**Tracked firefighting robot with water cannon**

**Who needs it**
- Industrial fire brigades, for tank farms and warehouses too hot or unstable for crews.
- 50 a year.

**Size and movement**
- At most 1.3 m long, 1.3 m wide and 1.15 m high at any aim, to pass site gates.
- At most 400 kg, for the truck's tail lift.
- At least 1 m/s; 20 degree ramps; 80 mm kerbs.
- Tows two charged 65 mm hoses, 20 m each, on level ground.
- 48 V, to suit the station's chargers; 2 kW of traction in all; 2.5 h at half of that.

**Water**
- 2,400 L/min at 8 bar at the inlets, from straight jet to fog.
- Straight jet reaches 50 m.
- Jet reaction 1,500 N; the robot stands firm at every aim.
- Aims 80 degrees to each side and 60 up; 20 down straight ahead; at least 8 degrees a second.
- Two Machino 65 inlets (JIS B 9911). Works on if one hose bursts.
- 2.5 inch NH thread at the outlet, for the brigade's other nozzles.

**Use**
- The cannon also works on the ground without the carrier. Two people take it off without tools; at most 50 kg.
- Radio control. A stop on the robot, a stop on the remote, or a lost link halts tracks and aiming.
- A dead robot can be towed out.
- The battery is changed with the cannon in place.
- Soot, spray and standing water on top are normal.

**Maker**
- A steel fabrication and machine shop with a foundry nearby.
- Its hobbing machine feeds only straight across a wheel, and its tumbler takes nothing over 300 mm.

## Design

## What 1.5 kN of jet asks of the carrier

Without ballast and with a 30 kg battery, the pieces' volumes give about 323 kg. For standing firm I count only 300 of them, or 2.94 kN; for climbing, all.

- **Tipping.** The jet leaves 0.70 m above ground: 1.5 × 0.70 = 1.05 kN m. I estimate the mass centre 0.5 m ahead of the rear ground contact, which gives 1.47 kN m, or 1.4 times. At 30 degrees down the reaction would also lift, and leave a margin of only 1.1. So the lower tilt stop stands at 22 degrees down, with the controller halting at 20, and a 51 kg steel plate lies low in the nose, 0.78 m ahead of the rear contact. With the larger battery's extra 7.5 kg at 0.46 m this gives (1.47 + 0.50 × 0.78 + 0.07 × 0.46) / (1.41 × 0.70 + 0.51 × 0.56) = 1.5. Turned sideways at 5 degrees down it is 3.52 × 0.53 / (1.49 × 0.70 + 0.13 × 0.67) = 1.65.
- **Sliding.** Without ballast, a level jet would ask for a grip of 1.5 / 2.94 = 0.51, and one 30 degrees down for 1.30 / (2.94 − 0.75) = 0.59. With ballast and stop the lowest aim asks for 1.41 / (3.52 − 0.51) = 0.47, still to be tested on wet floors.
- **Ramp.** With ballast and battery the robot weighs about 382 kg, or 3.74 kN. 20 degrees takes 1.28 kN of it, and rolling about 0.28 kN.
- **Hoses.** 40 m at 3.7 kg/m and friction 0.5 drag with 0.73 kN.

So battery and drives lie below the deck, and the rear idler runs on the ground. The track then bears from y −335 to 492, 827 mm.

## Layout

| Choice | Taken | Alternative | Why it loses |
|---|---|---|---|
| Cannon | Complete monitor on four legs, clamped to the deck | Turret piped into the hull | Ground use would need a second base and a pressure joint |
| Its power | Own 24 V pack | Cable from the carrier | Ground use needs a pack anyway |
| Wheels | One fixed pair and a rocking bogie a side | Springs | They give under 1 kN m of jet moment, and the aim wanders |
| Pan gear | Worm, then pinion | Worm straight on the pivot | An 80 mm motor at gear height reaches down to z 629; the base's lock knobs reach up to 647 |
| Battery access | Door in the stern | Top hatch | Cannon and deck would have to come off |

## Holding a cannon that comes off

Four bought toggle clamps press on the leg tips. With the jet 20 degrees down, the front feet lift with (1.41 × 0.218 + 0.51 × 0.528) / 0.61 = 0.95 kN, or 470 N each before weight helps. Turned 15 degrees aside, one takes up to (0.37 × 0.218 + 0.51 × 0.036) / 0.67 = 0.15 kN more. The clamps are set to about 700 N. The front spikes stand in 9 mm holes and take the push. Clamp risers bolt to T-slot rails under slots in the deck. Water falls through these slots, so the tub below is welded tight and has a gasketed hatch.

On the ground the legs lock open. A sprung plunger keeps the nozzle above 30 degrees: the jet then overturns with 1.3 × 0.22 = 0.29 kN m and holds down with 0.75 × 0.45 = 0.34 at worst, when turned fully sideways.

## Tracks

Twelve sprocket pegs on a 52 mm track pitch give 624 mm a turn, a working radius of 99 mm.

- **Speed.** 3,000 rpm through 28:1 is 107 rpm, or 1.11 m/s.
- **Torque.** The ramp needs 1.56 kN × 99 mm / 2 = 77 N m a side. Through 25:1 each 1 kW motor would give only 75 rated; through 28:1 it gives 84, and 207 peak.
- **Holding.** The 8 N m brakes hold 8 × 28 / 0.099 = 2.3 kN a side.

The sprocket overhangs the hull wall by 172 mm. Its housing is therefore propped by a saddle in the track frame, so track pull hardly bends the wall. Bogies rock 6.5 degrees each way. An M12 jack screw gives the idler 20 mm of take-up.

## Aiming

The jet's line passes through both axes, so its reaction hardly turns them.

| Axis | Needed | Drive | Available |
|---|---|---|---|
| Pan | about 15 N m if the jet is 10 mm off line, plus seal drag | 150 rpm, 72:1 | 55 N m, 12 degrees/s |
| Tilt | about 33 N m: 18 from 12 kg of nozzle and water at 0.15 m, 15 from the jet 10 mm off line; plus seal drag | 83 rpm, 54:1 | 65 N m, 9 degrees/s |
| Pattern | seal and ring friction, to be tested | worm 24:1, M12 screw | 450 N, 3.9 mm/s |

The worms' lead angles are 4.1 to 4.8 degrees. They lock themselves at rest if friction exceeds 0.08; greased bronze on steel has about 0.1, so this is to be tested. Each swivel has two four-point bearings, 40 mm apart, which also take the water's thrust: 0.8 × π/4 × 80² = 4.0 kN. Steel cams end the travel. The controller halts 2 degrees earlier, and keeps the nozzle above −5 degrees unless it points within 15 degrees of straight ahead. Near 20 degrees a low jet would graze the front clamps' grips, and could work a clamp loose.

## Water path

The cast pipes have a 78 mm bore and 8 mm walls; hoop stress is 0.8 × 39 / 8 = 4 MPa. Each inlet has a hinged clapper, so a burst hose doesn't drain the other. A vaned straightener calms the flow. With a ring of 1,545 mm² round the baffle, the straight jet would pass only about 2,000 L/min by estimate. For 2,400 the ring takes at least 1,545 × 2,400 / 2,000 × √(6.1 / 5.3) = 1,990 mm², since the greater flow leaves 5.3 bar there instead of 6.1. The sleeve's gap round the baffle's rim has to grow likewise, from the 2,130 mm² of a 66 mm baffle to 2,750. So the baffle is 59 mm wide and stands further out: the ring is π × (30 + 21) × 12.73 = 2,040 mm², and the gap π/4 × (84.1² − 59²) = 2,820 mm². The straight jet then passes 2,000 × 2,040 / 1,545 × √(5.2 / 6.1) = 2,440 L/min. In fog the water narrows to about 0.76 of the ring; with some 4.4 bar left there, 1,550 mm² × 29.7 m/s gives about 2,760 L/min. Both sizes, the fog's width and the reach have to be tested. A sleeve slides 20 mm between fog and straight jet.

## Pieces and processes

At 50 a year, laser cutting, bending and plain machining need no dies. Patterns pay only for branched and curved waterways, the sprocket and the actuator housing.

| Pieces | Material | Process and what it asks |
|---|---|---|
| Tub, top frame | S235; sides S355 | Laser, bend, weld; tapped plate replaces nuts |
| Ballast | S235 | 45 mm plate, flame cut, warmed and welded to the tub's floor |
| Deck, nose, covers | DC01, 2 mm | Laser, bend; edges brushed, being too long to tumble |
| Track frames, bogies | S355 | Sawn tube, laser-cut plate, weld |
| Deck rails | 6063-T6 | Sawn T-slot extrusion |
| Wheels, drive housings | 6061-T6 | Turned, milled |
| Sprockets | Ductile iron | Sand cast, bored, broached; 2 degrees draft |
| Base, bends, elbow | A356 | Sand cast round cores; 2.5 mm left for machining |
| Actuator housing | A356 | Investment cast, milled |
| Pivots, worm wheels | Phosphor bronze | Turned, hobbed straight across; pan and tilt throats lapped |
| Pan and tilt worms | Stainless 420 | Turned, hardened, polished |
| Nozzle | 6061-T6, stainless 303 and 304 | Turned, milled; push ring laser cut |

Bought: tracks, motors, drivers, batteries, clamps, bearings, seals, couplings, lamps, sensors and radios.

## Power, stops and cables

The battery holds 48 V × 75 Ah = 3.6 kWh. The stop button, the brake release and the remote's stop relay lie in series with the main contactor's coil. A separate radio link, sent only while both stops are clear, keeps the cannon's motors live.

No cable joins cannon and carrier, and none crosses the pan axis. The nozzle motor's cable crosses the tilt axis in a loop with slack for the lowest aim.

## Assembly and service

1. Weld the tub, with the ballast on its floor, and coat it; fit drives and sprockets.
2. Bolt on each track frame, pushed against its drive housing first. Lay the track with the outer idler wheel off.
3. Fit electrics, battery, hatch, rails, panels and risers.
4. Build the cannon, stand it on the deck and fit the clamps.

Four thumb screws open the 304 × 160 doorway. With its plug and the rear strap off, the 290 × 150 battery slides out.

## Check against the brief

- **Volume:** 50 a year suits these processes; not costed.
- **Size:** met; 1,180 long, 1,158 wide, 1,011 high at full tilt.
- **Mass:** about 382 kg by the pieces' volumes, 51 of them ballast; to be weighed.
- **Speed, hoses:** met by calculation; 1.11 m/s, and 1.7 kN of rated pull against 1.01.
- **Ramp:** not shown; it takes 1.56 of the 1.7 kN, on an estimated weight and drag, so the motors' heat on it has to be tested. A 30:1 gearbox would add pull and still give 1.04 m/s.
- **Kerb:** 100 mm under the belly; climbing to be tested.
- **48 V, 2 kW:** met; two 1 kW motors on a 48 V battery. **2.5 h:** close, but not shown. With about a fifth lost in motors and drivers, 60 Ah would last only 2.3 h. With 0.1 kWh for lamps and controls and a tenth to spare it takes (2.5 / 0.8 + 0.1) × 1.1 = 3.55 kWh, and the 75 Ah battery holds 3.6. The brake coils' draw has still to be added; to be tested.
- **Flow:** straight jet about 2,440 L/min and fog about 2,760, by the sums above; to be tested. The straight jet is only 2% over on estimated losses; if it falls short, the ring has to be widened.
- **50 m reach:** to be tested.
- **Standing firm:** tipping margin 1.5 at the lowest aim, by calculation; on floors with grip below 0.47 it slides. Missed there, and open until an anchor is added or the buyer names a least grip that allows it; wet floors are to be tested.
- **Aim:** met; 88 degrees each side, 68 up, 20 down straight ahead, 9 degrees/s on the slower axis. At 28 degrees down the jet's underside would strike the deck's front edge; at 20 degrees it clears.
- **Couplings and outlet thread:** met, but the inlets point at the rear clamps, so each hose needs an elbow coupling on its end. It isn't in the model yet; supply it, or turn the inlets clear.
- **One hose:** provided, at lower flow through one 50 mm seat; the clappers' closing is to be tested.
- **Ground use:** no tools; about 41 kg by estimate, to be weighed. It can't aim below 30 degrees there, which the buyer has still to be asked about, and the spikes must bite or the front eye be tied, since friction alone doesn't hold it. A 25 mm ratchet strap with a snap hook for the eye has to be added to the cannon's pieces; how far the jet may turn on that one tie has to be tested.
- **Stops, lost link:** provided on the robot; the remote with its stop channel has still to be chosen; to be tested.
- **Towing:** two stern lugs, and one knob that lifts both brakes; met. Even the ramp's 1.56 kN on one lug shears it with only 1,560 / (2 × 19 × 6) = 7 MPa.
- **Battery change:** met; the doorway leaves 14 mm in width and 10 in height.
- **Soot, spray, standing water:** sealed tub and boxes, and slots that drain the deck; to be tested.
- **Heat:** not shown. There is no heat shield or spray curtain; the buyer has to name the radiation and its time, and tracks, cables, lamps and battery be checked against them.

One more weak spot: at full motor torque the bronze worm wheels carry more than they stand for good. Normal aiming asks for about half of it on tilt, plus seal drag. Before release the wheels' lasting torque has to be worked out, and the controller's current limits set below it.

design.py (build123d, millimetres) builds the pieces and their assembly, and ends with product, the parts list, where each made piece names the folder of its shop programs. Its other words: bodies: what moves as one, the first standing still; joins: how the copies of a body hold; joints: a tree, each at 0 in the pose drawn; stops: copies that meet at the end of a range; loops: pins that close a linkage; couples: gears, screws, belts and cables; springs: their two ends; cables: drawn only; order: each copy with the way it comes from, and how far; show: about six seconds of the product at work; yearly: how many are made in a year; spec: the ratings, loads, sizes and flows of such a product; drives: what moves each axis; tools: tool points with their payload. Part 1 of 6:

FILE: design.py
"""Tracked firefighting robot: a radio-controlled carrier with a clamp-on electric ground monitor."""
from functools import cache
from math import acos, atan2, cos, degrees, dist, hypot, pi, radians, sin, tan

from build123d import *


X, Y, Z = Vector(1, 0, 0), Vector(0, 1, 0), Vector(0, 0, 1)
SIDES = (1, -1)  # the robot's left, then its right; the nose points to -y
CUT = Mode.SUBTRACT
DRAFT, STOCK, BLEND = 2, 2.5, 4  # of castings: degrees, machining allowance, and the radius where bosses meet

# ---- Standard parts
PITCH = {3: 0.5, 4: 0.7, 5: 0.8, 6: 1, 8: 1.25, 10: 1.5, 12: 1.75, 16: 2}
CLEAR = {3: 3.4, 4: 4.5, 5: 5.5, 6: 6.6, 8: 9, 10: 11, 12: 13.5}
COUNTERSINK = {5: 11.2, 6: 13.44}  # ISO 10642
CAP_HEAD = {3: (5.5, 2.5), 4: (7, 3), 5: (8.5, 4), 6: (10, 5), 8: (13, 6), 10: (16, 8), 12: (18, 10)}  # ISO 4762: head, key
BUTTON_HEAD = {3: (5.7, 1.65, 2), 4: (7.6, 2.2, 2.5), 5: (9.5, 2.75, 3), 6: (10.5, 3.3, 4), 10: (17.5, 5.5, 6)}  # ISO 7380: head, height, key
HEXAGON = {5: (8, 3.5, 4.7), 6: (10, 4, 5.2), 8: (13, 5.3, 6.8), 12: (18, 7.5, 10.8), 16: (24, 10, 14.8)}  # flats, ISO 4017 head, ISO 4032 nut
LOCK_NUT = {5: 6.2, 6: 7, 16: 19.6}  # height with the nylon ring
CLINCH = {3: (6.3, 1.5, 4.2), 6: (11, 4, 8.7)}  # self-clinching nuts: body, height, shank
B688, B608, B6901, B6903, B6004, B6204, B6008, B6816 = (8, 16, 5), (8, 22, 7), (12, 24, 6), (17, 30, 7), (20, 42, 12), (20, 47, 14), (40, 68, 15), (80, 100, 10)  # bore, outside, width
TIGHT = 0.015  # k6 shaft or N7 bore of a pressed bearing ring
G25, G25_PITCH = 75.2, 2.309  # G2 1/2 pipe thread
NH25, NH25_PITCH = 78, 3.387  # 2.5 inch NH hose thread

# ---- Hull skin
DECK_Z, SKIN, SEAM = 480, 2, 1
DECK_FRONT, DECK_REAR, DECK_X, DECK_END_X = -445, 502, 532, 421
CORNER_FRONT, CORNER_REAR = -376, 433  # where the deck's cut corners meet its sides
SEAM_X, SEAM_FRONT, SEAM_REAR, TAB_W = 335, -435, 491, 24
CREASE_X, CREASE_Z = 549, 416
SKIRT_START, SKIRT_TIP = -330, (441, 339)
NOSE_Y, NOSE_X, BROW_Z, CHIN_Z, CHIN_ANGLE, BELLY_Z = -507, 375, 353, 200, 35, 100
REAR_Y, REAR_X, REAR_LOW = 566, 400, 230  # rear panel
MOUTH = [(258, BELLY_Z), (232, CHIN_Z), (220, 262, 50)]  # half of the opening in the nose: x, z, radius
VISOR = [(348, 98, 16), (340, 27, 34), (250, 27, 70), (194, 70, 60)]  # half of the lamp window: x, way up the brow, radius
LENS = [(335, 85, 12), (329, 35, 26), (250, 35, 50), (219, 62, 14), (224, 85, 11)]
LAMP_SCREWS, LAMP_DEPTH = [(250, 92), (305, 92)], 32
SURROUND_X, SURROUND_LOW, SURROUND_HIGH, SURROUND_T = 354, 14, 117, 4
VISOR_SCREWS = [(0, 108), (0, 63)] + [(s * x, v) for s in SIDES for x, v in ((341, 103), (168, 108), (168, 63), (339, 29), (256, 21))]
BROW_HOLE = (385, 76)
BAR_X, BAR_UP, BAR_CLIPS, CLIP_UP = 170, 78, (-134, 0, 134), 87
SONAR_X, SONAR_Z, SONAR_D, SONAR_PITCH = 326, 319, 26, 46
RADAR_W, RADAR_H, RADAR_T, RADAR_Z = 70, 86, 18, 305
RADAR_SCREWS = [(s * 28, RADAR_Z + k * 35) for s in SIDES for k in SIDES]
NOSE_SCREWS = [(s * 360, z) for s in SIDES for z in (327, 227)]
SONAR_SCREWS = [(s * SONAR_X, SONAR_Z + k * SONAR_PITCH / 2) for s in SIDES for k in SIDES]
FRONT_ROW, REAR_ROW = -424, 480
END_TABS = (-402, -205, 0, 205, 402)
DECK_TABS = [(s * 342, y) for s in SIDES for y in (-275, 335)]
COVER_SCREW_X, COVER_SCREW_Y = 350, (-380, 30, 448)
DECK_TONGUES, DECK_TONGUE_W, DECK_TONGUE_X = (-335, 160, 412), 30, 340  # plain round tongues of the deck that locate the side covers
DECK_SCREWS = DECK_TABS + [(s * 315, y) for s in SIDES for y in (FRONT_ROW, REAR_ROW)]
EDGE_SCREWS = [(s * x, y) for s in SIDES for x in (85, 180) for y in (FRONT_ROW, REAR_ROW)]
VENT_X, VENT_W, VENT_FRONT, VENT_REAR = 433, 72, -311, 376
LOUVRE_T, LOUVRE_Z, LOUVRES, LOUVRE_PITCH, LOUVRE = 1.5, 458, 20, 34, (56, 24, 9)
SLOTS_X, SLOT_W, SLOT_FRONT, SLOT_REAR, SLOT_MOUTH = (270, 0, -270), 12, -403, 463, (22, 26)
REAR_SCREWS = [(s * x, 242) for s in SIDES for x in (205, 285)]
STOP_AT, ISOLATOR_AT, CHARGE_AT, RELEASE_AT = (243, 372), (-243, 372), (-270, 318), (268, 278)  # in the rear bulkhead: x, z
FUSES_AT, AERIALS_AT = [(-216, 318), (-216, 274)], [(214, 322), (-270, 274), (272, 322)]  # charge and control fuse; command radio, stop transmitter and stop receiver
WHIP_L = 86  # a quarter wave at 868 MHz, over the steel wall as its ground plane

# ---- Tub and frame
# The tub is welded tight and shut by a hatch under the rails; water that falls through the deck's slots runs off over the bulkheads.
TUB_X, SIDE_T, PAN_T, FRAME_T, BULKHEAD_T, CHEEK_T = 300, 6, 4, 6, 3, 3
WALL_X, FLOOR_Z = TUB_X + SIDE_T, BELLY_Z + PAN_T
UNDER_DECK = DECK_Z - SKIN
TUB_TOP = UNDER_DECK - FRAME_T
TUB_FRONT, TUB_REAR = NOSE_Y + SKIN, REAR_Y - SKIN
# A door in the stern leads to fuse, contactor and controls; the battery slides out through it, and then the drivers lie open.
DOORWAY, DOORWAY_LOW, DOOR, DOOR_T, DOOR_RIM, DOOR_FRAME_T = (304, 160), 225, (364, 196), 2, 18, 10
DOOR_Z, DOOR_SCREWS = DOORWAY_LOW + DOORWAY[1] / 2, [(s * 167, k * 55) for s in SIDES for k in SIDES]
TOW_EYE, TOW_EYE_D, TOW_LUG_R = (585, 175), 22, 30  # each side plate ends in a lug for a 2 t shackle
PAN_LINE = [(TUB_FRONT, 349), (TUB_FRONT, 202), (-433, BELLY_Z), (470, BELLY_Z), (TUB_REAR, 200), (TUB_REAR, DOORWAY_LOW)]
FRAME_X, FRAME_EAR_X, WELL_X, WELL_FRONT, WELL_REAR = 362, 414, 294, -408, 464
CROSS_W, CROSS_H, CROSS_X, CROSS_Y = 12, 25, 525, (-317, -82, 153, 388)
RAIL, RAIL_FRONT, RAIL_REAR = 30, -406, 463
RAIL_SLOT = [(5, 0), (5, -4), (10, -4), (10, -13), (5, -13), (5, -22)]  # half of the T-slot, down from the rail's top
HATCH_X, HATCH_END, HATCH_T, GASKET_T, GASKET_GAP, GASKET_STOP_D = 292, 14, 3, 3, 2, 10  # stops hold the foam at two thirds of its thickness
SILL_T, SILL_REAR, OPENING_X, RUNG_W = 5, 410, 268, 22
SILL_TOP = UNDER_DECK - RAIL - HATCH_T - GASKET_GAP
CROSS_TOP = SILL_TOP - SILL_T
RAIL_SCREWS, HATCH_SCREWS = [(x, y) for x in SLOTS_X for y in CROSS_Y], [(s * 135, y) for s in SIDES for y in CROSS_Y[::3]]
BULKHEAD_Y, STERN_Z = -413, 410  # the front bulkhead's wall; where the stern begins to lean in at 45 degrees
LAMP_GROMMETS, BREATHER_AT = [(255, 392), (-255, 392), (BAR_X - 5, 404)], (0, 410)
POST_X, POST_H = 515, UNDER_DECK - CROSS_TOP
CHEEK_SCREWS, SONAR_GROMMET = [(-480, 235), (-480, 280)], (-450, SONAR_Z)
BATTERY, BATTERY_Y, BATTERY_Z, LEDGE, LEDGE_H = (290, 520, 150), 35, 228, 15, 30  # a hold-down ledge at each end
BATTERY_PLUG, BATTERY_PLUG_AT, PLUG_SUNK = (54, 26, 80), (-60, 95), 20
STRAP_T, STRAP_W, STRAP_X = 6, 40, 167
STRAP_Y = [BATTERY_Y + k * (BATTERY[1] + STRAP_W) / 2 for k in (-1, 1)]
RUNNER_T, RUNNER_X, RUNNER_Y, RUNNER_L = 4, (121, 147, 180), 141, 832  # the battery's rails: inner edge, web and outer edge
BALLAST, BALLAST_T = [(285, -426, 10), (285, -300, 10), (210, -300, 10), (210, -126, 10)], 45  # half of the plate under the drive motors; its narrow part leaves room for the key of the flange screws
PEDESTAL, PEDESTAL_Y, PEDESTAL_H = 20, (-110, 222, 452), BATTERY_Z + LEDGE_H - RUNNER_T - FLOOR_Z
PEDESTALS, STRAP_SCREWS = ([(s * STRAP_X, y) for y in ys for s in SIDES] for ys in (PEDESTAL_Y, STRAP_Y))
SHELF, SHELF_Y, STUD_H = (520, 190, 4), (108, 336), 16
SHELF_Z = FLOOR_Z + STUD_H + SHELF[2]
SHELF_SCREWS = [(s * 245, k * 35) for s in SIDES for k in SIDES]
# Units on the shelves: size, distance between their two screws, places on the shelf
DRIVER = ((150, 100, 52), 166, [(120, 10), (-120, 10)])
CONTACTOR = ((56, 56, 64), 72, [(-70, 55)])
FUSE = ((80, 36, 34), 96, [(40, 55)])
TRANSMITTER = ((60, 40, 26), 76, [(-70, -45)])
REMOTE_STOP = ((70, 50, 30), 86, [(-175, -45)])
BUSBAR = ((70, 30, 30), 86, [(-175, 65)])
CONVERTER = ((74, 64, 32), 90, [(40, -45)])
RECEIVER = ((54, 36, 20), 70, [(165, 72)])
CONTROL_UNITS = (CONTACTOR, FUSE, TRANSMITTER, CONVERTER, RECEIVER, REMOTE_STOP, BUSBAR)
CARRIER_BOARD, CARRIER_BOARD_AT, BOARD_T, BOARD_INSET, PILLAR_H = (110, 90), (165, 0), 1.6, 5, 8
CARRIER_PORTS = {  # the board's sockets: x, y
    "right driver": (-36, -36), "left driver": (-17, -36), "radar": (2, -36), "right sonar": (19, -36), "left sonar": (36, -36), "supply": (-38, 36),
    "contactor": (-26, 36), "receiver": (-12, 36), "stop": (2, 36), "light bar": (14, 36), "right lamp": (26, 36), "left lamp": (38, 36)}

# ---- Running gear
TRACK_X, TRACK_W, BELT_T, TREAD_H, TREAD_FADE, TREADS = 478, 150, 8, 11, 22, 34
TREAD = [(75, -22), (58, -20), (36, 4, 20), (10, 13, 20), (-10, 3), (-15, 11), (8, 25, 25), (42, 14, 25), (63, -8), (75, -9)]  # across, along
LUG_X, LUG_W, LUG_H, LUG_FOOT, LUG_TIP, LUG_PITCH, LUGS = 19, 20, 20, 34, 12, 52, 47
WHEEL_D, WHEEL_W, WHEEL_GAP, WHEEL_Y = 124, 24, 64, (-335, -45, 275)
IDLER_D, IDLER_W, IDLER_GAP, IDLER_Y = 186, 28, WHEEL_GAP, 492
WHEEL_DISH, WHEEL_RIM, WHEEL_BOSS, WHEEL_SPOKES, IDLER_RIM, IDLER_BOSS, IDLER_SPOKES = 6, 110, 62, 6, 160, 52, 5
WHEEL_Z, IDLER_Z = TREAD_H + BELT_T + WHEEL_D / 2, TREAD_H + BELT_T + IDLER_D / 2
SPROCKET_D, SPROCKET_T, SPROCKET_Y, SPROCKET_Z = 192, 10, -398, 207
PEGS, PEG_CIRCLE, PEG_D, PEG_L = 12, 177, 14, 50  # the pegs bear 6.5 from the lugs' roots, and pass between the front road wheels with 7 a side
CORD_DEPTH = (PEGS * LUG_PITCH / pi - SPROCKET_D) / 2  # the steel cords, on which the pitch holds, from the track's inside
WHEEL_FACE = WHEEL_GAP / 2 + WHEEL_W
HUB_D, HUB_SEAT, HUB_HALF = 54, 50, WHEEL_FACE + 5
HUB_WAIST, HUB_WAIST_HALF, HUB_BORE, HUB_LAND = 35, 23, 27, 13  # the waist passes under the beam
AXLE_D, AXLE_FLAT, AXLE_HALF, PLATE_IN, PLATE_T = 20, 8.5, 101, 70, 6
PLATE_OUT, AXLE_BAR = PLATE_IN + PLATE_T, 20.64  # the axles are ground from 13/16 inch bar
BOGIE_Y, BOGIE_ARM, BOGIE_PIN_D, BOGIE_SLEEVE_D = (WHEEL_Y[1] + WHEEL_Y[2]) / 2, (WHEEL_Y[2] - WHEEL_Y[1]) / 2, 16, 25
BOGIE_SWING, BOGIE_STOP, BOGIE_STOP_Y = 6.5, 20, 70  # a stop lands flat under the beam while the hub is still 3 clear
BEAM, BEAM_WALL, BEAM_Z, BEAM_END, OUTRIGGER_Y = 40, 3, 140, 418, (-238, 362)
FORK_NOSE, SADDLE_W = 46, 18  # the forks' end ahead of the axle; the inner one's width behind the drive housing
FLANGE, FLANGE_SCREWS = (100, 76, 15), [(s * 36, z) for s in SIDES for z in (-18, 22)]
CARRIER_W, CARRIER_R, CARRIER_BORE, CARRIER_SCREWS, SLACKEN, TAKE_UP = 50, 32, 41, (340, 385), 15, 20
TONGUE, TONGUE_TIP, TONGUE_REBATE, REBATE_R = 33.5, 320, 2, 8  # the rebates clear the beam's inside corners
CARRIER_SLOT = [(CARRIER_SCREWS[0] - SLACKEN, 0), (CARRIER_SCREWS[1] + TAKE_UP, 0)]
JACK_L, JACK_Z, JACK_LUG_Y, JACK_LUG_W, JACK_LUG_T = 100, 100, 392, 36, 15  # under the beam, with 21 of thread to spare
DRIVE_L, DRIVE_D, DRIVE_FLANGE, DRIVE_FLANGE_T, DRIVE_PCD, DRIVE_BEARINGS = 134, 84, 120, 12, 102, (5, 108)
DRIVE_PILOT = 10  # the gear motor's pilot centres the housing and ends 1 short of the bearing, so that the screws clamp the tub's wall
BRAKE_LEVER_AT, BRAKE_LEVER_TIP, BRAKE_EAR, RELEASE_DEPTH = -258, 95, 36, 60  # the hand release of each brake, and its pull at the stern
SHAFT_D, SHAFT_COLLAR, SHAFT_IN, SHAFT_SEAT, SHAFT_END, KEY, KEYS_AT = 35, 50, -62, 140, 189, (10, 8, 40), (-36, 165)  # DIN 6885 keys
SPROCKET_HUB_L, KEY_DEPTH, KEY_TOP = 50, 5, SHAFT_D / 2 + 3.3

# ---- Risers, clamps and legs
RISER_PLATE_D, RISER_PLATE_W, RISER_PLATE_T, RISER_BOLT_R = 124, 96, 4, 49
RISER, RISER_WALL, RISER_L, RISER_Y = 50, 3, 62, (-250, 360)
CLAMP_Z = DECK_Z + RISER_PLATE_T + RISER
CLAMP_SCREWS = [(s * 20, k * 16.5) for s in SIDES for k in SIDES]
ARM_PIVOT, HANDLE_PIVOT, KNEE, LINK_PIVOT = (20, 14), (16, 38), (-3, 27), (-28, 14)  # the knee lies just past centre
CLAMP_BAR = (30, 44)  # underside and top of the clamp's arm
PAD_H, PAD_SKIN, PAD_CORE, PAD_SQUEEZE = 18, 3, 13, 0.8  # a rubber cap on the spindle's steel head, set to press with about 700 N
LEG_Z, LEG_L, LEG, LEG_WALL = 510, 288, 25, 2
HINGES, LEG_ANGLES, LEG_FOLDS = ((59, -70), (92, 231)), (-16.5, 52), (70, 38)  # front, rear; degrees from +x
KNUCKLE_W, KNUCKLE_H, KNUCKLE_L, YOKE_T, LEG_PIN_D = 30, 40, 66, 20, 12
LOCK_D, LOCK_NOSE, LOCK_STROKE, LOCK_KNOB_AT, LOCK_TAIL, LOCK_FLOOR = 10, 8, 5.5, 30, 36, 57
FOOT_D, FOOT_LOW, FOOT_TOP, SPIKE_D, SPIKE_L = 30, 495, 528, 8, 15
SPIKE_HOLES = [(s * (HINGES[0][0] + LEG_L * cos(radians(LEG_ANGLES[0]))), HINGES[0][1] + LEG_L * sin(radians(LEG_ANGLES[0]))) for s in SIDES]  # the rear spikes stand in the slots
YOKE_BOLTS = ((-74, -98), (84, 112))  # from the pan axis
YOKE_PLATE_T, YOKE_PLATE_SCREWS = 2, [(18, 0), (-18, 0)]
LOCK_SLOT, LOCK_WIRE, LOCK_COIL, LOCK_FREE, LEG_VENT, SPIKE_FLATS = 4.2, 0.9, 9, 27, 40, 17
CAP_D, CAP_L = 36, 44

# ---- Monitor
PAN_Y, PAN_POSE, TILT_POSE = 70, -8.5, 6
INLET_Z, INLET_SPLAY, INLET_START, INLET_L, INLET_D, INLET_BORE, INLET_THREAD = 578, 35, 88, 80, 86, 60, 20
INLET_GASKET_T, INLET_GAP = 6, 5  # the pipe's shoulder sets the squeeze
INLET_ROOT, INLET_ROOT_PITCH, VALVE_BORE, VALVE_END = 80, 1.5, 70, 74  # the pipe's thread in the base, and the room for its clapper
SEAT_FACE, SEAT_BORE, SEAT_DROP, SEAT_LUG_W, SEAT_LUG_Y, SEAT_LUG_H = 66, 50, 4, 28, 26, 7.5
CLAPPER_D, CLAPPER_T, CLAPPER_EAR, CLAPPER_HINGE, CLAPPER_PIN, CLAPPER_EYE, CLAPPER_OPEN = 56, 6, 12, 29.5, 3, 3.2, 67.3
BASE_D, COLLAR_D, COLLAR_LOW, COLLAR_TOP, COLLAR_PINS = 124, 144, 610, 636, (0, 180, 260)
PIPE_D, PIPE_BORE, RUN_Z, BEND_R, WELD_X = 94, 78, 810, 58, 151
SPIGOT_D, SPIGOT_FLAT, SPIGOT_L, SPIGOT_DEPTH, SPIGOT_PLAY, WELD_BEVEL = 85, 41.3, 4, 4.3, 0.05, 3.5  # locates the two bends and backs their weld, which fills the bevel
PAN_MOUTH, TILT_MOUTH, TILT_Y, TILT_Z = 650, 89, -140, 698
PAN_RANGE, TILT_RANGE = (-90, 90), (-22, 70)  # from straight ahead and from level
# The swivel of both axes, from the housing's mouth inward
SWIVEL_D, SWIVEL_L, SWIVEL_END, GEAR_ROOM, CAP_T, CAP_PCD = 134, 46, 62, 114, 12, 124
PIVOT_D, PIVOT_BORE, PIVOT_TIP, PIVOT_NECK, NECK_FACE, NECK_PINS = 80, 64, 60, -44, -14, -23
NECK_STEP, NECK_TIP_D, NECK_GROOVE_D = -33, 76, 71.2  # the neck's O-ring lies on a smaller step, and passes the screw holes untouched
SWIVEL_BEARINGS, SEAL_GROOVES, GROOVE_W, GROOVE_D = (-6, 34), (52, -39), 4, 75.2
LINER_D = 85  # the stainless sleeve in which each pivot's O-ring turns
GEAR_AT, GEAR_W, GEAR_M, GEAR_TEETH, PINION_TEETH = 19, 16, 2, 54, 21
CAM_D, CAM_BORE, CAM_T, CAM_PIN, CAM_PIN_R, CAM_DOG, CAM_DOG_R = 112, 86.4, 6, (4, 14), 47.5, 5.5, 52.5  # the stop cam beside the gear, and the screw that it meets
CAM_AT, GREASE_AT, WEEP_AT, WEEP_D, SENSOR_GAP, SENSOR_L = GEAR_AT - (GEAR_W + CAM_T) / 2, 28, 46, 3, 1, 30.5
WEEP_SPOT, WEEP_SPOT_R = 5.5, 64  # the weep hole's drill starts on a spot face
PAN_PORTS, TILT_PORTS, PAN_SENSOR_ANGLE, TILT_LUG_R = (22, 68, 90), (180, 207, 270), 115, 78  # degrees round the swivel: stop screw, grease nipple, weep hole
# On the ground a sprung plunger under the tilt housing keeps the nozzle above 30 degrees, where the jet can't overturn the monitor; it is parked only once the clamps are shut
GROUND_TILT, PLUNGER_ANGLE, PLUNGER_PIN, PLUNGER_TRAVEL, CAM_BACK_D = 30, 285, 5, 5, 104
# Worms: module, pitch diameter, teeth of the wheel, half length of the thread, far and near bearing with their places
# The bronze wheels are hobbed straight across, since the hob can't cut a full throat
# The pan and tilt worms are hardened and polished, and a throat 0.06 deep is lapped into each flank of their wheels; it isn't drawn
PAN_WORM = (1.5, 18, 28, 16, B6901, -30, B6903, 81)
TILT_WORM = (2, 24, GEAR_TEETH, 18, B6901, -26, B6903, 64)
JET_WORM = (1, 14, 24, 10, B688, -22, B6901, 47)
PINION_X = -GEAR_M * (GEAR_TEETH + PINION_TEETH) / 2
PAN_WORM_X, PAN_WORM_Z, PAN_FLANGE_Y, ADAPTER_T = PINION_X - 30, 720, 85, 6
ADAPTER_SCREWS = [(s * 20, k * 18) for s in SIDES for k in SIDES]
DRUM_D, DRUM_BORE, DRUM_FLOOR, DRUM_TOP, DRUM_PLUG_L, DRUM_GROOVES = 60, 47, 9, 96, 13, (-8.5, -3)
TILT_WORM_Y, TILT_FLANGE_Z = 66, 74  # from the tilt axis
GEARHEAD, GEARHEAD_OFFSET, GEARHEAD_HOLES, PAN_HEAD_L, TILT_HEAD_L, MOTOR_L = 80, 15, 66, 60, 63, 167
PAN_RIBS, TILT_RIBS = 155, 132  # where the cooling ribs end and the end cap begins
GEARHEAD_SCREWS = [(s * GEARHEAD_HOLES / 2, k * GEARHEAD_HOLES / 2 - GEARHEAD_OFFSET) for s in SIDES for k in SIDES]
ELBOW_D, OUTLET_D, OUTLET_BORE, OUTLET_SHOULDER, OUTLET_END, ELBOW_PINS = 116, 86, 62, 66, 90, (45, 135, 225, 315)
HANDLE_X, HANDLE_PAD_Z, HANDLE_Z, HANDLE_LUG_W, HANDLE_SCREW_Y, HANDLE_BAR_D, GRIP_L = 14, 866, 917, 22, 23, 18, 112
BOX_Y, BRACKET_T = 82, 6
BOX_X, BOX_W, BOX_D, BOX_LOW, BOX_TOP, BOX_T, LID_H = 222, 181, 95, 793, 956, 1.5, 20
BRACKET_X, BRACKET_TOP, BRACKET_SCREWS = (133, 268), 918, [(200, 812), (228, 812)]
BOX_SCREWS = [(x, 906) for x in (146, 183, 220, 257)] + [(146, 840), (257, 840)]
KEEPER_SCREWS, BOX_SOCKET, BOX_FITTINGS, LID_SCREW_X, LID_SCREW_DOWN = [(163, 928), (245, 928)], (293, 925), (116, 150), 50, 11
CASE_X, CASE_Z, CASE, CASE_WALL, CASE_PLATE_T = 52, 820, (90, 120, 62), 3, 3
SOCKET_HOLES, CHARGE_HOLE = (16.2, 20.2), 12.2
CASE_SCREWS = [(s * 39, k * 54) for s in SIDES for k in SIDES]
CASE_MOUNTS, CASE_PLUGS, MONITOR_BOARD = [(-10, -12), (14, -12)], (22, -28), (68, 92)
MONITOR_PORTS = {"supply": (0, 36), "pan": (-24, 24), "tilt": (-24, -18), "radio": (4, -36)}  # the board's sockets

# ---- Nozzle, along the jet from the tilt axis
RING_D, RING_START, BARREL_START, BARREL_END, BARREL_D, BARREL_SEAT = 97, OUTLET_SHOULDER, 108, 264, 106, 182
# The body is tightened on the elbow's shoulder with a hook spanner and locked. Then the barrel is turned upright, and its two dog screws enter a ring of holes in the body
RING_LOCK_AT, HOOK_AT, HOOK_HOLE, INDEX_AT, INDEX_HOLES, INDEX_D, INDEX_DEPTH = 76, 101, 6.2, 170, 36, 4.1, 3
BODY_D, THROAT_D, BODY_END, VANES_START, VANES_L, VANES_D, VANES = 84, 60, 272, 93, 30, 66, 6
SLEEVE_D, SLEEVE_START, SLEEVE_SHOULDER, SLEEVE_THREAD, PUSH_RING_T, STROKE, SLEEVE_SEAL, SLEEVE_STOP = 96, 186, 265, 92, 4, 20, 258, 222
SLIDE_D, SLIDE_RINGS, SLIDE_RING_W, SLIDE_GROOVE_D, NIPPLE_AT = 83.6, (210, 266), 6, 81, 250  # the sleeve rides on two PTFE rings, with a grease groove between them on the O-ring's dry side
GREASE_RELIEF_D, GREASE_RELIEF_W, GREASE_RELIEF_RAMP = 85.6, 5, 1.5  # in the sleeve's bore: the O-ring passes the grease holes untouched as the sleeve is put on
FOG_D, FOG_FACE, FOG_TEETH = 132, 290, 36
BAFFLE_D, BAFFLE_START, BAFFLE_FACE, STEM_D = 59, 262, 282, 16  # leaves a ring of 2040 mm2 at the throat, and 2820 mm2 inside the sleeve
ACTUATOR_ROLL, ROD_X, ROD_UP, ACTUATOR_AT, ACTUATOR_SEAT, ACTUATOR_FEET, ACTUATOR_FLAT = 9, 34, 73, 150, 50, 23, 181
JET_WORM_UP, JET_FLANGE, JET_MOTOR, JET_MOTOR_L, JET_MOTOR_HOLES = 19, 56, 60, 118, 49
ROD_D, ROD_START, ROD_THREAD, GUIDE_FACE, SCREW_BEARINGS = 18, 36, 46, 26, (-20, 16)
ROD_TENON_D, ROD_FLATS = 16, 12  # two flats key the push rod in the push ring
ROD_SEAL_AT, ROD_GROOVE_D, ROD_GROOVE_W, ROD_NOSE_D, ROD_NOSE_L = 96, 21.3, 2.7, 16.5, 2  # an O-ring in the guide's mouth keeps spray out of the gears; the rod enters it by a taper


# ======== Features that the pieces share

def frame(origin=(0, 0, 0), z=Z, x=None):
    """A plane through origin whose normal is z."""
    z = Vector(z).normalized()
    return Plane(origin, x if x is not None else Y if abs(z.X) > 0.99 else (X - z * z.X), z)


def heading(angle):
    return Vector(cos(radians(angle)), sin(radians(angle)))


def on_circle(d, count, start=0):
    return [tuple(heading(start + k * 360 / count) * d / 2)[:2] for k in range(count)]


def mirrored(half):
    """An outline made of a half and its mirror image about x = 0."""
    return list(half) + [(-p[0], *p[1:]) for p in reversed(half)]


def outline(corners, plane=Plane.XY):
    """A face through corners (x, y) or (x, y, radius)."""
    points, ends, edges = [Vector(*c[:2]) for c in corners], [], []
    for k, (corner, p) in enumerate(zip(corners, points)):
        back, on = (points[k - 1] - p).normalized(), (points[(k + 1) % len(points)] - p).normalized()
        reach = corner[2] / tan(radians(back.get_angle(on)) / 2) if len(corner) > 2 else 0
        ends.append((p + back * reach, p + on * reach, -back))
    for k, (start, end, way) in enumerate(ends):
        if (start - ends[k - 1][1]).length > 1e-6:
            edges.append(Edge.make_line(ends[k - 1][1], start))
        if (end - start).length > 1e-6:
            edges.append(Edge.make_tangent_arc(start, way, end))
    return plane * Face(Wire(edges))


def prism(corners, low, high, plane=Plane.XY, mode=Mode.ADD):
    extrude(outline(corners, plane.offset(low)), high - low, dir=plane.z_dir, mode=mode)


def drawn(corners, half, plane):
    """A lug or rib of a casting, with draft both ways from the parting plane."""
    extrude(outline(corners, plane), half, both=True, taper=DRAFT)


def block(xs, ys, zs, r=0, plane=Plane.XY, mode=Mode.ADD):
    """A box between limits (one number: centred), its upright edges rounded by r."""
    (x0, x1), (y0, y1), (z0, z1) = (sorted(v) if isinstance(v, tuple) else (-v / 2, v / 2) for v in (xs, ys, zs))
    prism([(*p, r) if r else p for p in ((x0, y0), (x1, y0), (x1, y1), (x0, y1))], z0, z1, plane, mode)


def rounds(d, low, high, at=((0, 0),), plane=Plane.XY, mode=Mode.ADD):
    with BuildSketch(plane.offset(low), mode=Mode.PRIVATE) as circles:
        with Locations(*at):
            Circle(d / 2)
    extrude(circles.sketch, high - low, dir=plane.z_dir, mode=mode)


def holes(d, low, high, at=((0, 0),), plane=Plane.XY):
    rounds(d, low, high, at, plane, CUT)


def slot(a, b, width, low, high, plane=Plane.XY, mode=CUT):
    with BuildSketch(plane.offset(low), mode=Mode.PRIVATE) as shape:
        SlotCenterPoint((Vector(a) + Vector(b)) / 2, b, width)
    extrude(shape.sketch, high - low, dir=plane.z_dir, mode=mode)


def hexagon(flats, low, high, plane=Plane.XY, mode=Mode.ADD):
    prism(on_circle(flats / cos(pi / 6), 6), low, high, plane, mode)


def chamfered(profile, edge):
    """A profile of (diameter, z) as (radius, z), its square outer corners broken by edge; a slight step becomes a lead-in 1 long."""
    points, out = [Vector(d / 2, z) for d, z in profile], []
    sense = sum(a.cross(b).Z for a, b in zip(points, points[1:] + points[:1]))
    for k, p in enumerate(points):
        back, on = points[k - 1] - p, points[(k + 1) % len(points)] - p
        short, long = sorted((back, on), key=lambda side: side.length)
        square = edge and p.X > 0 and abs(back.dot(on)) < 1e-6 and on.cross(back).Z * sense > 0
        if square and short.length > 2 * edge + 0.1:
            out += [p + back.normalized() * edge, p + on.normalized() * edge]
        elif square and 0 < abs(short.X) < 0.4:
            out.append(p + long.normalized())
        else:
            out.append(p)
    return [(p.X, p.Y) for p in out]


def spun(corners, plane=Plane.XY, mode=Mode.ADD):
    """Revolves corners (radius, z) or (radius, z, fillet) about the plane's normal."""
    revolve(outline(corners, Plane(plane.origin, plane.x_dir, -plane.y_dir)), Axis(plane.origin, plane.z_dir), mode=mode)


def turned(profile, edge=0.5, plane=Plane.XY, mode=Mode.ADD):
    spun(chamfered(profile, edge), plane, mode)


def steps(start, *lands, bore=0):
    """The profile of a stepped shaft or sleeve: from start, each land's diameter and where it ends."""
    profile, z = [(bore, start)], start
    for d, end in lands:
        profile += [(d, z), (d, end)]
        z = end
    return profile + [(bore, z)]


def drilled(d, depth, at=((0, 0),), plane=Plane.XY):
    """Blind holes that go in against the plane's normal and end in the drill's point."""
    for p in at:
        turned([(0, 0), (d, 0), (d, -depth), (0, -depth - 0.3 * d)], 0, frame(plane.from_local_coords(p), plane.z_dir), CUT)


def tapped(d, depth, at=((0, 0),), plane=Plane.XY):
    """Blind threads; the core hole goes three pitches deeper."""
    drilled(d - PITCH[d], depth + 3 * PITCH[d], at, plane)
    holes(d, -depth, 0, at, plane)


def square_tube(size, wall, low, high, plane=Plane.XY):
    block(size, size, (low, high), 1.5 * wall, plane)
    block(size - 2 * wall, size - 2 * wall, (low, high), 0.5 * wall, plane, CUT)


def folded(t, r, inside, *panels, relief=0):
    """Sheet of thickness t through panels, given by their outer corners and bent with radius r toward the point inside.
    The first two corners of each panel after the first lie on an edge of an earlier one."""
    panels = [[Vector(p) for p in panel] for panel in panels]
    faces = [Face(Wire.make_polygon(panel)) for panel in panels]
    inward = [f.normal_at() * (1 if f.normal_at().dot(Vector(inside) - f.center()) > 0 else -1) for f in faces]
    parents = [next(j for j in range(k) if faces[j].distance_to((p[0] + p[1]) / 2) < 1e-4) for k, p in enumerate(panels) if k]
    bends = []
    for k, j in enumerate(parents, 1):
        a, along = panels[k][0], (panels[k][1] - panels[k][0]).normalized()
        setback = (r + t) * tan(radians(inward[j].get_angle(inward[k])) / 2)
        tangents = []
        for i, other in ((j, k), (k, j)):
            across = (inward[other] - inward[i] * inward[i].dot(inward[other])).normalized() * setback
            strip = Face(Wire.make_polygon([a + along * u + across * v for u, v in ((-2000, -1), (2000, -1), (2000, 1), (-2000, 1))]))
            faces[i] = faces[i].cut(strip).faces()[0]
            tangents.append(a + across)
        bends.append((j, k, along, tangents))
    solids = [Solid.extrude(f, n * t) for f, n in zip(faces, inward)]
    for j, k, along, (p, q) in bends:
        spans = [[(Vector(v) - e).dot(along) for v in faces[i].vertices() if (Vector(v) - e).cross(along).length < 1e-4] for i, e in ((j, p), (k, q))]
        start, end = max(map(min, spans)) + relief, min(map(max, spans)) - relief
        edge = Face(Wire.make_polygon([p + along * start, p + along * end, p + along * end + inward[j] * t, p + along * start + inward[j] * t]))
        solids.append(Solid.revolve(edge, inward[j].get_angle(inward[k]), Axis(p + inward[j] * (r + t), inward[j].cross(inward[k]))))
    add(solids[0].fuse(*solids[1:], tol=1e-4))


def strips(line):
    """Panels that are symmetric about x = 0 between the rows (half width, y, z)."""
    return [[(-a[0], *a[1:]), a, b, (-b[0], *b[1:])] for a, b in zip(line, line[1:])]


def tray(length, width, height, t):
    """A floor on z = 0 with four flanges; the sizes are outside."""
    corners = [Vector(s * length / 2, k * width / 2) for s, k in ((-1, -1), (1, -1), (1, 1), (-1, 1))]
    walls = []
    for a, b in zip(corners, corners[1:] + corners[:1]):
        gap = (b - a).normalized() * (t + 0.3)
        walls.append([a + gap, b - gap, b - gap + Z * height, a + gap + Z * height])
    folded(t, t, Z * height, corners, *walls, relief=1)


def teeth(module, count, low, high, helix=0, phase=0):
    """Cuts involute teeth (20 degrees, backlash a tenth of the module) into the blank; a gap lies at phase, half way up."""
    pitch_r = module * count / 2
    base_r, root_r, tip_r = pitch_r * cos(radians(20)), pitch_r - 1.25 * module, pitch_r + module

    def flank(r, middle, side):
        pressure = acos(min(base_r / r, 1))
        half = (pi / 2 - 0.1) / count + tan(radians(20)) - radians(20) - tan(pressure) + pressure
        return heading(middle + side * degrees(half)) * r

    twist = degrees((high - low) * tan(radians(helix)) / pitch_r)
    foot_r, edges = max(base_r, root_r), []
    radii = [foot_r + (tip_r - foot_r) * k / 4 for k in range(5)]
    for k in range(count):
        middle = phase - twist / 2 + (k + 0.5) * 360 / count
        for side in SIDES:
            edges.append(Edge.make_spline([flank(r, middle, side) for r in radii]))
            if foot_r > root_r:
                edges.append(Edge.make_line(flank(root_r, middle, side), flank(foot_r, middle, side)))
        edges.append(Edge.make_three_point_arc(flank(tip_r, middle, -1), heading(middle) * tip_r, flank(tip_r, middle, 1)))
        edges.append(Edge.make_line(flank(root_r, middle, 1), flank(root_r, middle + 360 / count, -1)))
    section = Plane.XY.offset(low) * Face(Wire(edges), [Wire.make_circle(root_r - 2)])
    turned(steps(low, (2 * tip_r + 2, high), bore=2 * root_r - 2), 0, mode=CUT)
    add(Solid.extrude_linear_with_rotation(section, (0, 0, low), (0, 0, high - low), twist) if helix else Solid.extrude(section, Z * (high - low)))


def lead_angle(worm):
    return degrees(atan2(worm[0], worm[1]))


def windows(count, inner_d, outer_d, spoke, r, low, high):
    """The openings between the spokes of a wheel; one spoke lies on +x."""
    with BuildSketch(Plane.XY.offset(low), mode=Mode.PRIVATE) as openings:
        Circle(outer_d / 2)
        Circle(inner_d / 2, mode=CUT)
        with PolarLocations(outer_d / 4, count):
            Rectangle(outer_d / 2 + 2, spoke, mode=CUT)
        fillet(openings.vertices().filter_by(lambda v: abs(v.Y) > 0.01), r)
    extrude(openings.sketch, high - low, dir=Z, mode=CUT)


SIDE = Plane.YZ  # sketches of (y, z), along x
FRONT = Plane.XZ  # sketches of (x, z), along -y
BROW_WAY = Vector(0, DECK_FRONT - NOSE_Y, DECK_Z - BROW_Z).normalized()
BROW = Plane((0, NOSE_Y, BROW_Z), X, X.cross(BROW_WAY))  # the sloping face of the nose, its normal outward


# ======== Standard parts

def make_cap_screw(d, length):
    head, key = CAP_HEAD[d]
    with BuildPart() as screw:
        turned(steps(-length, (d, 0), (head, d)), 0.05 * d)
        hexagon(key, 0.45 * d, d, mode=CUT)
    return screw.part


def make_button_screw(d, length):
    head, height, key = BUTTON_HEAD[d]
    with BuildPart() as screw:
        spun([(0, -length), (d / 2, -length), (d / 2, 0), (head / 2, 0), (head / 2, 0.2 * height), (0.36 * head, height, 0.25 * head), (0, height)])
        hexagon(key, 0.35 * height, height, mode=CUT)
    return screw.part


def make_countersunk_screw(d, length):
    with BuildPart() as screw:
        turned([(0, -length), (d, -length), (d, -0.62 * d), (2.24 * d, 0), (0, 0)], 0)
        hexagon(BUTTON_HEAD[d][2], -0.4 * d, 0, mode=CUT)
    return screw.part


def make_hexagon_bolt(d, length):
    with BuildPart() as bolt:
        turned(steps(-length, (d, 0)))
        hexagon(HEXAGON[d][0], 0, HEXAGON[d][1])
    return bolt.part


def make_set_screw(d, length):
    with BuildPart() as screw:
        turned(steps(-length, (d, 0)), 0.1 * d)
        hexagon(d / 2, -0.5 * d, 0, mode=CUT)
    return screw.part


def make_thumb_screw():
    """DIN 464 M5 x 12."""
    with BuildPart() as screw:
        turned(steps(-12, (5, 0), (10, 7.5), (20, 11.5)), 0.4)
    return screw.part


def make_nut(d):
    with BuildPart() as nut:
        hexagon(HEXAGON[d][0], 0, HEXAGON[d][2])
        holes(d, 0, HEXAGON[d][2])
    return nut.part


def make_lock_nut(d):
    flats, _, height = HEXAGON[d]
    with BuildPart() as nut:
        hexagon(flats, 0, height)
        turned([(0, height), (0.94 * flats, height), (0.8 * flats, LOCK_NUT[d]), (0, LOCK_NUT[d])], 0)
        holes(d, 0, LOCK_NUT[d])
    return nut.part


def make_clinch_nut(d):
    body, height, shank = CLINCH[d]
    with BuildPart() as nut:
        turned(steps(-0.9, (shank, 0), (body, height), bore=d), 0)
    return nut.part


def make_threaded_rod(d, length):
    with BuildPart() as rod:
        turned(steps(-length, (d, 0)))
    return rod.part


def make_ring(bore, outside, height):
    """Washers, spacers, flat seals and the room that a coil spring takes."""
    with BuildPart() as ring:
        turned(steps(0, (outside, height), bore=bore), 0)
    return ring.part


def make_circlip(groove, outside, t):
    with BuildPart() as clip:
        turned(steps(0, (outside, t), bore=groove), 0)
        block(groove / 8, (0, outside), (0, t), mode=CUT)
        holes(min(2.5, 1.7 * t), 0, t, mirrored([(groove / 16 + 2.5, (groove + outside) / 4 - 0.6)]))
    return clip.part


def make_grommet(hole, t, bore):
    with BuildPart() as grommet:
        turned(steps(-2, (hole + 2.5, 0), (hole, t), (hole + 5, t + 2), bore=bore), 0.5)
    return grommet.part


def make_dowel(d, length):
    with BuildPart() as dowel:
        turned(steps(0, (d, length)), 0.3)
    return dowel.part


def make_key(width, height, length):
    with BuildPart() as key:
        slot(((width - length) / 2, 0), ((length - width) / 2, 0), width, 0, height, mode=Mode.ADD)
    return key.part


def make_inner_ring(bore, outside, width):
    with BuildPart() as ring:
        turned(steps(0, (bore + 0.32 * (outside - bore), width), bore=bore), 0.4)
    return ring.part


def make_outer_ring(bore, outside, width):
    """The outer ring with the balls and both seals, which lie below its faces."""
    seal, race = bore + 0.32 * (outside - bore) + 0.1, outside - 0.3 * (outside - bore)
    with BuildPart() as ring:
        turned([(seal, 0.3), (race, 0.3), (race, 0), (outside, 0), (outside, width), (race, width), (race, width - 0.3), (seal, width - 0.3)], 0.4)
    return ring.part


def swivel_ring(ring, reach, mode):
    """A four-point bearing's balls, drawn as one band on the outer ring, run in a vee of the inner ring and so hold it both ways."""
    with BuildPart() as race:
        add(ring)
        spun([(sum(B6816[:2]) / 4 + r, B6816[2] / 2 + z) for r, z in on_circle(2 * reach, 4)], mode=mode)
    return race.part


def make_swivel_inner_ring():
    return swivel_ring(make_inner_ring(*B6816), 3.05, CUT)


def make_swivel_outer_ring():
    return swivel_ring(make_outer_ring(*B6816), 3, Mode.ADD)


def make_flanged_bush(bore, outside, length, flange):
    with BuildPart() as bush:
        turned(steps(1 - length, (outside, 0), (flange, 1), bore=bore), 0)
    return bush.part


def make_o_ring(bore, cord):
    with BuildPart() as ring:
        Torus((bore + cord) / 2, cord / 2)
    return ring.part


def make_pillar(d, flats, height, stud):
    with BuildPart() as pillar:
        hexagon(flats, 0, height)
        rounds(d, -stud, 0)
        holes(d, height - min(height - 1, 10), height)
    return pillar.part


def make_grease_nipple():
    with BuildPart() as nipple:
        spun([(0, -4), (3, -4), (3, 4), (2, 6), (3.3, 8.5, 2), (2, 11), (0, 11)])
        hexagon(7, 0, 4)
    return nipple.part


def make_nipple_cap():
    with BuildPart() as cap:
        spun([(3, 4), (6.5, 4), (6.5, 6), (5, 6), (5, 13, 2), (0, 13), (0, 11), (3, 11)])
    return cap.part


# ======== Tub and frame

def make_tub_pan():
    """Belly, nose and stern of the tub; its dark front shows through the nose panel."""
    with BuildPart() as pan:
        folded(PAN_T, 5, (0, 0, 300), *strips([(TUB_X, y, z) for y, z in PAN_LINE]))
        front = FRONT.offset(-TUB_FRONT)
        holes(4, -PAN_T, 0, RADAR_SCREWS, front)
        holes(13, -PAN_T, 0, [(0, RADAR_Z)], front)
    return pan.part


def stern(z):
    return TUB_REAR + STERN_Z - z, z


def make_tub_side():
    (y, z), r = TOW_EYE, TOW_LUG_R
    lug = [(y - 2 * r, z - r, 20), (y + r, z - r, r), (y + r, z + r, r), (TUB_REAR, z + r, 10)]
    with BuildPart() as side:
        prism([PAN_LINE[0], *[(*p, 9) for p in PAN_LINE[1:-2]], *lug, stern(STERN_Z), stern(TUB_TOP), (-412, TUB_TOP), (-430, PAN_LINE[0][1], 10)], 0, SIDE_T)
        holes(B6008[1] + 0.5, 0, SIDE_T, [(SPROCKET_Y, SPROCKET_Z)])
        holes(CLEAR[8], 0, SIDE_T, [(SPROCKET_Y + u, SPROCKET_Z + v) for u, v in on_circle(DRIVE_PCD, 4, 45)])
        holes(CLEAR[12], 0, SIDE_T, [(y + u, BEAM_Z + v) for y in OUTRIGGER_Y for u, v in FLANGE_SCREWS])
        holes(10, 0, SIDE_T, [SONAR_GROMMET])
        holes(TOW_EYE_D, 0, SIDE_T, [TOW_EYE])
        holes(6, 0, SIDE_T, CHEEK_SCREWS)
        for y in CROSS_Y:
            block(CROSS_W + 0.6, CROSS_H + 0.6, (0, SIDE_T), 0, frame((y, CROSS_TOP - CROSS_H / 2 + 0.3, 0)), CUT)
    return side.part


BULKHEAD_FRONT, BULKHEAD_REAR = FRONT.offset(-BULKHEAD_Y), FRONT.offset(-TUB_REAR)
DOOR_SEAT = frame((0, TUB_REAR, DOOR_Z), Y)


def make_front_bulkhead():
    low = PAN_LINE[0][1] - BULKHEAD_T
    with BuildPart() as bulkhead:
        folded(BULKHEAD_T, 4, (0, TUB_FRONT, SILL_TOP), *strips([(TUB_X, TUB_FRONT + PAN_T, low), (TUB_X, BULKHEAD_Y, low), (TUB_X, BULKHEAD_Y, SILL_TOP)]))
        holes(10, 0, BULKHEAD_T, LAMP_GROMMETS, BULKHEAD_FRONT)
        holes(12.3, 0, BULKHEAD_T, [BREATHER_AT], BULKHEAD_FRONT)
    return bulkhead.part

def make_rear_bulkhead():
    with BuildPart() as bulkhead:
        folded(BULKHEAD_T, 4, (0, 0, 300), *strips([(TUB_X, *p) for p in (PAN_LINE[-1], stern(STERN_Z), stern(SILL_TOP), (SILL_REAR, SILL_TOP))]))
        holes(22.3, 0, BULKHEAD_T, [STOP_AT, ISOLATOR_AT, CHARGE_AT, *FUSES_AT, RELEASE_AT], BULKHEAD_REAR)  # IEC 60947 22 mm holes
        holes(12.3, 0, BULKHEAD_T, AERIALS_AT, BULKHEAD_REAR)
        holes(4, 0, BULKHEAD_T, REAR_SCREWS, BULKHEAD_REAR)
        prism(mirrored([(DOORWAY[0] / 2, DOORWAY_LOW), (DOORWAY[0] / 2, DOORWAY_LOW + DOORWAY[1], 6)]), 0, BULKHEAD_T, BULKHEAD_REAR, CUT)
    return bulkhead.part


def door_ring(t, hole_d):
    with BuildPart() as ring:
        block(*DOOR, (0, t), 6)
        block(*DOORWAY, (0, t), 6, mode=CUT)
        holes(hole_d, 0, t, DOOR_SCREWS)
    return ring.part


def make_door_frame():
    """Welded tight inside and outside; the bulkhead shuts its threads from behind."""
    return door_ring(DOOR_FRAME_T, 5)


def make_door_gasket():
    return door_ring(GASKET_T, GASKET_STOP_D)


def make_service_door():
    """Its rim keeps it flat on the gasket between the four thumb screws."""
    with BuildPart() as door:
        tray(DOOR[0] + 8, DOOR[1], DOOR_RIM, DOOR_T)
        holes(6, 0, DOOR_T, DOOR_SCREWS)
    return door.part


def hatch_openings(t):
    """All three lie over the battery, the middle one also over the drivers and the rear one over the controls."""
    for front, rear in zip(CROSS_Y, CROSS_Y[1:]):
        block(2 * OPENING_X, (front + RUNG_W / 2, rear - RUNG_W / 2), (0, t), 10, mode=CUT)


def hatch_blank(t, hole_d):
    block(2 * HATCH_X, (CROSS_Y[0] - HATCH_END, CROSS_Y[-1] + HATCH_END), (0, t), 8)
    holes(hole_d, 0, t, RAIL_SCREWS + HATCH_SCREWS)


def make_hatch_sill():
    with BuildPart() as sill:
        block(2 * TUB_X, (BULKHEAD_Y, SILL_REAR), (0, SILL_T))
        hatch_openings(SILL_T)
        holes(6, 0, SILL_T, RAIL_SCREWS + HATCH_SCREWS)
    return sill.part


def make_hatch_gasket():
    with BuildPart() as gasket:
        hatch_blank(GASKET_T, GASKET_STOP_D)
        hatch_openings(GASKET_T)
    return gasket.part


def make_hatch():
    with BuildPart() as hatch:
        hatch_blank(HATCH_T, 6)
    return hatch.part


END_SCREWS = [(x, y) for y in (FRONT_ROW, REAR_ROW) for x in END_TABS]
COVER_SCREWS = [(s * COVER_SCREW_X, y) for s in SIDES for y in COVER_SCREW_Y] + [(s * 365, y) for s in SIDES for y in (FRONT_ROW, REAR_ROW)]
POSTS = [(s * POST_X, y) for s in SIDES for y in CROSS_Y]


def make_top_frame():
    with BuildPart() as top:
        prism(mirrored([(FRAME_EAR_X, SEAM_FRONT - 4, 5), (FRAME_EAR_X, WELL_FRONT, 5), (FRAME_X, WELL_FRONT, 10), (FRAME_X, WELL_REAR, 10), (FRAME_EAR_X, WELL_REAR, 5), (FRAME_EAR_X, SEAM_REAR + 4, 5)]), 0, FRAME_T)
        block(2 * WELL_X, (WELL_FRONT, WELL_REAR), (0, FRAME_T), 3, mode=CUT)
        holes(6, 0, FRAME_T, DECK_SCREWS + END_SCREWS)
        holes(SPIKE_D + 1, 0, FRAME_T, SPIKE_HOLES)
        holes(4, 0, FRAME_T, EDGE_SCREWS + COVER_SCREWS)
    return top.part


def make_cross_bar():
    """Its threads are blind, so that no screw leads water into the tub."""
    with BuildPart() as bar:
        block(2 * CROSS_X, CROSS_W, CROSS_H)
        tapped(5, 10, [(x, 0) for x in (*SLOTS_X, VENT_X, -VENT_X, *{x for x, _ in HATCH_SCREWS})], Plane.XY.offset(CROSS_H / 2))
        tapped(4, 8, mirrored([(POST_X, 0)]), Plane.XY.offset(CROSS_H / 2))
    return bar.part


RAIL_SECTION = mirrored(RAIL_SLOT[::-1] + [(RAIL / 2, 0), (RAIL / 2, -RAIL)])


def make_deck_rail():
    with BuildPart() as rail:
        prism(RAIL_SECTION, RAIL_FRONT, RAIL_REAR, SIDE)
        holes(CLEAR[5], -RAIL, 0, [(y, 0) for y in CROSS_Y])
    return rail.part


def make_rail_pedestal():
    with BuildPart() as pedestal:
        block(PEDESTAL, PEDESTAL, (0, PEDESTAL_H))
        tapped(6, 16, plane=Plane.XY.offset(PEDESTAL_H))
    return pedestal.part


def make_battery_rail():
    """A Z section that bears and guides the battery; its holes suit both sides."""
    (inner, web, outer), t, r = RUNNER_X, RUNNER_T, 5
    section = [(inner, 0), (web, 0, r), (web, LEDGE_H, r + t), (outer, LEDGE_H), (outer, LEDGE_H - t), (web + t, LEDGE_H - t, r), (web + t, -t, r + t), (inner, -t)]
    with BuildPart() as rail:
        prism(section, -RUNNER_L / 2, RUNNER_L / 2, FRONT)
        for d, ys in ((CLEAR[6], PEDESTAL_Y), (6, STRAP_Y)):
            holes(d, 0, LEDGE_H, [(STRAP_X, s * (y - RUNNER_Y)) for y in ys for s in SIDES])
    return rail.part


def make_battery_strap():
    with BuildPart() as strap:
        block(2 * RUNNER_X[2], STRAP_W, (0, STRAP_T), 6)
        holes(CLEAR[6], 0, STRAP_T, mirrored([(STRAP_X, 0)]))
    return strap.part


def make_ballast_plate():
    """Keeps the robot from tipping back under a low jet."""
    with BuildPart() as plate:
        prism(mirrored(BALLAST), 0, BALLAST_T)
    return plate.part


def make_floor_stud():
    with BuildPart() as stud:
        turned(steps(0, (20, STUD_H)))
        holes(6, 0, STUD_H)
    return stud.part


def unit_screws(*units):
    return [(x + s * pitch / 2, y) for _, pitch, places in units for x, y in places for s in SIDES]


def board_holes(size, at=(0, 0)):
    return [(at[0] + s * (size[0] / 2 - BOARD_INSET), at[1] + k * (size[1] / 2 - BOARD_INSET)) for s in SIDES for k in SIDES]


def make_driver_shelf():
    with BuildPart() as shelf:
        block(*SHELF[:2], (-SHELF[2], 0), 8)
        holes(CLEAR[6], -SHELF[2], 0, SHELF_SCREWS)
        holes(4, -SHELF[2], 0, unit_screws(DRIVER))
    return shelf.part


def make_control_shelf():
    with BuildPart() as shelf:
        block(*SHELF[:2], (-SHELF[2], 0), 8)
        holes(CLEAR[6], -SHELF[2], 0, SHELF_SCREWS)
        holes(4, -SHELF[2], 0, unit_screws(*CONTROL_UNITS))
        holes(3, -SHELF[2], 0, board_holes(CARRIER_BOARD, CARRIER_BOARD_AT))
    return shelf.part


def bare_board(size):
    with BuildPart() as board:
        block(*size, (0, BOARD_T))
        holes(3.2, 0, BOARD_T, board_holes(size))
    return board.part


def make_carrier_board():
    return bare_board(CARRIER_BOARD)


# ======== Panels
# The cut edges of panels, louvres, service door, tub sides and outer bogie plates are brushed round, 0.3 to 0.5, before they are coated; this isn't drawn

def tab(root, eye, mode=Mode.ADD, width=TAB_W):
    """A round-ended tab in the deck's plane, or the notch for it in the next panel."""
    slot(root, eye, width + (2 * SEAM if mode == CUT else 0), UNDER_DECK, DECK_Z, mode=mode)


def end_tabs(seam, row):
    way = 1 if row > seam else -1
    for x in END_TABS:
        tip = row + way * TAB_W / 2
        prism([(x - TAB_W / 2, seam - way * 2), (x + TAB_W / 2, seam - way * 2), (x + TAB_W / 2, tip, TAB_W / 2), (x - TAB_W / 2, tip, TAB_W / 2)], UNDER_DECK, DECK_Z)
    holes(CLEAR[6], UNDER_DECK, DECK_Z, [(x, row) for x in END_TABS])


def end_notches(xs):
    for x in xs:
        tab((x, SEAM_FRONT), (x, FRONT_ROW), CUT)
        tab((x, SEAM_REAR), (x, REAR_ROW), CUT)


def make_deck():
    with BuildPart() as deck:
        block(2 * SEAM_X - SEAM, (SEAM_FRONT + SEAM, SEAM_REAR - SEAM), (UNDER_DECK, DECK_Z))
        for x, y in DECK_TABS:
            tab((0.9 * x, y), (x, y))
        for s in SIDES:
            for y in DECK_TONGUES:
                tab((s * WALL_X, y), (s * DECK_TONGUE_X, y), width=DECK_TONGUE_W)
        end_notches(END_TABS[1:-1])
        for x in SLOTS_X:
            block(SLOT_W, (SLOT_FRONT, SLOT_REAR), (UNDER_DECK, DECK_Z), 2, frame((x, 0, 0)), CUT)
            block(SLOT_MOUTH[0], (SLOT_FRONT, SLOT_FRONT + SLOT_MOUTH[1]), (UNDER_DECK, DECK_Z), 2, frame((x, 0, 0)), CUT)
        holes(SPIKE_D + 1, UNDER_DECK, DECK_Z, SPIKE_HOLES)
        holes(CLEAR[6], UNDER_DECK, DECK_Z, DECK_SCREWS)
        holes(CLEAR[4], UNDER_DECK, DECK_Z, EDGE_SCREWS)
    return deck.part


def make_nose_panel():
    chin_y = NOSE_Y + (CHIN_Z - BELLY_Z - 2) * tan(radians(CHIN_ANGLE))
    face = FRONT.offset(-NOSE_Y)
    with BuildPart() as nose:
        folded(SKIN, SKIN, (0, 0, 300), *strips([(DECK_END_X, SEAM_FRONT, DECK_Z), (DECK_END_X, DECK_FRONT, DECK_Z), (NOSE_X, NOSE_Y, BROW_Z), (NOSE_X, NOSE_Y, CHIN_Z), (NOSE_X, chin_y, BELLY_Z + 2)]))
        end_tabs(SEAM_FRONT, FRONT_ROW)
        prism(mirrored(VISOR), -SKIN, 0, BROW, CUT)
        holes(CLEAR[4], -SKIN, 0, VISOR_SCREWS, BROW)
        holes(7, -SKIN, 0, mirrored([BROW_HOLE]), BROW)
        # the mouth is cut square to the upright face, across the bend, and square to the chin
        prism(mirrored([(MOUTH[1][0], CHIN_Z - 8), (MOUTH[1][0], CHIN_Z + 4), MOUTH[2]]), -12, 0, face, CUT)
        chin = Plane((0, NOSE_Y, CHIN_Z), X, (0, -cos(radians(CHIN_ANGLE)), -sin(radians(CHIN_ANGLE))))
        prism(mirrored([(MOUTH[0][0], -125), (MOUTH[1][0], -12), (MOUTH[1][0], -4)]), -SKIN - 1, 1, chin, CUT)
        holes(CLEAR[6], -SKIN, 0, NOSE_SCREWS, face)
        holes(CLEAR[4], -SKIN, 0, SONAR_SCREWS + RADAR_SCREWS, face)
        holes(SONAR_D + 1, -SKIN, 0, mirrored([(SONAR_X, SONAR_Z)]), face)
        holes(20, -SKIN, 0, [(0, RADAR_Z)], face)  # holds the radar's O-ring
    return nose.part
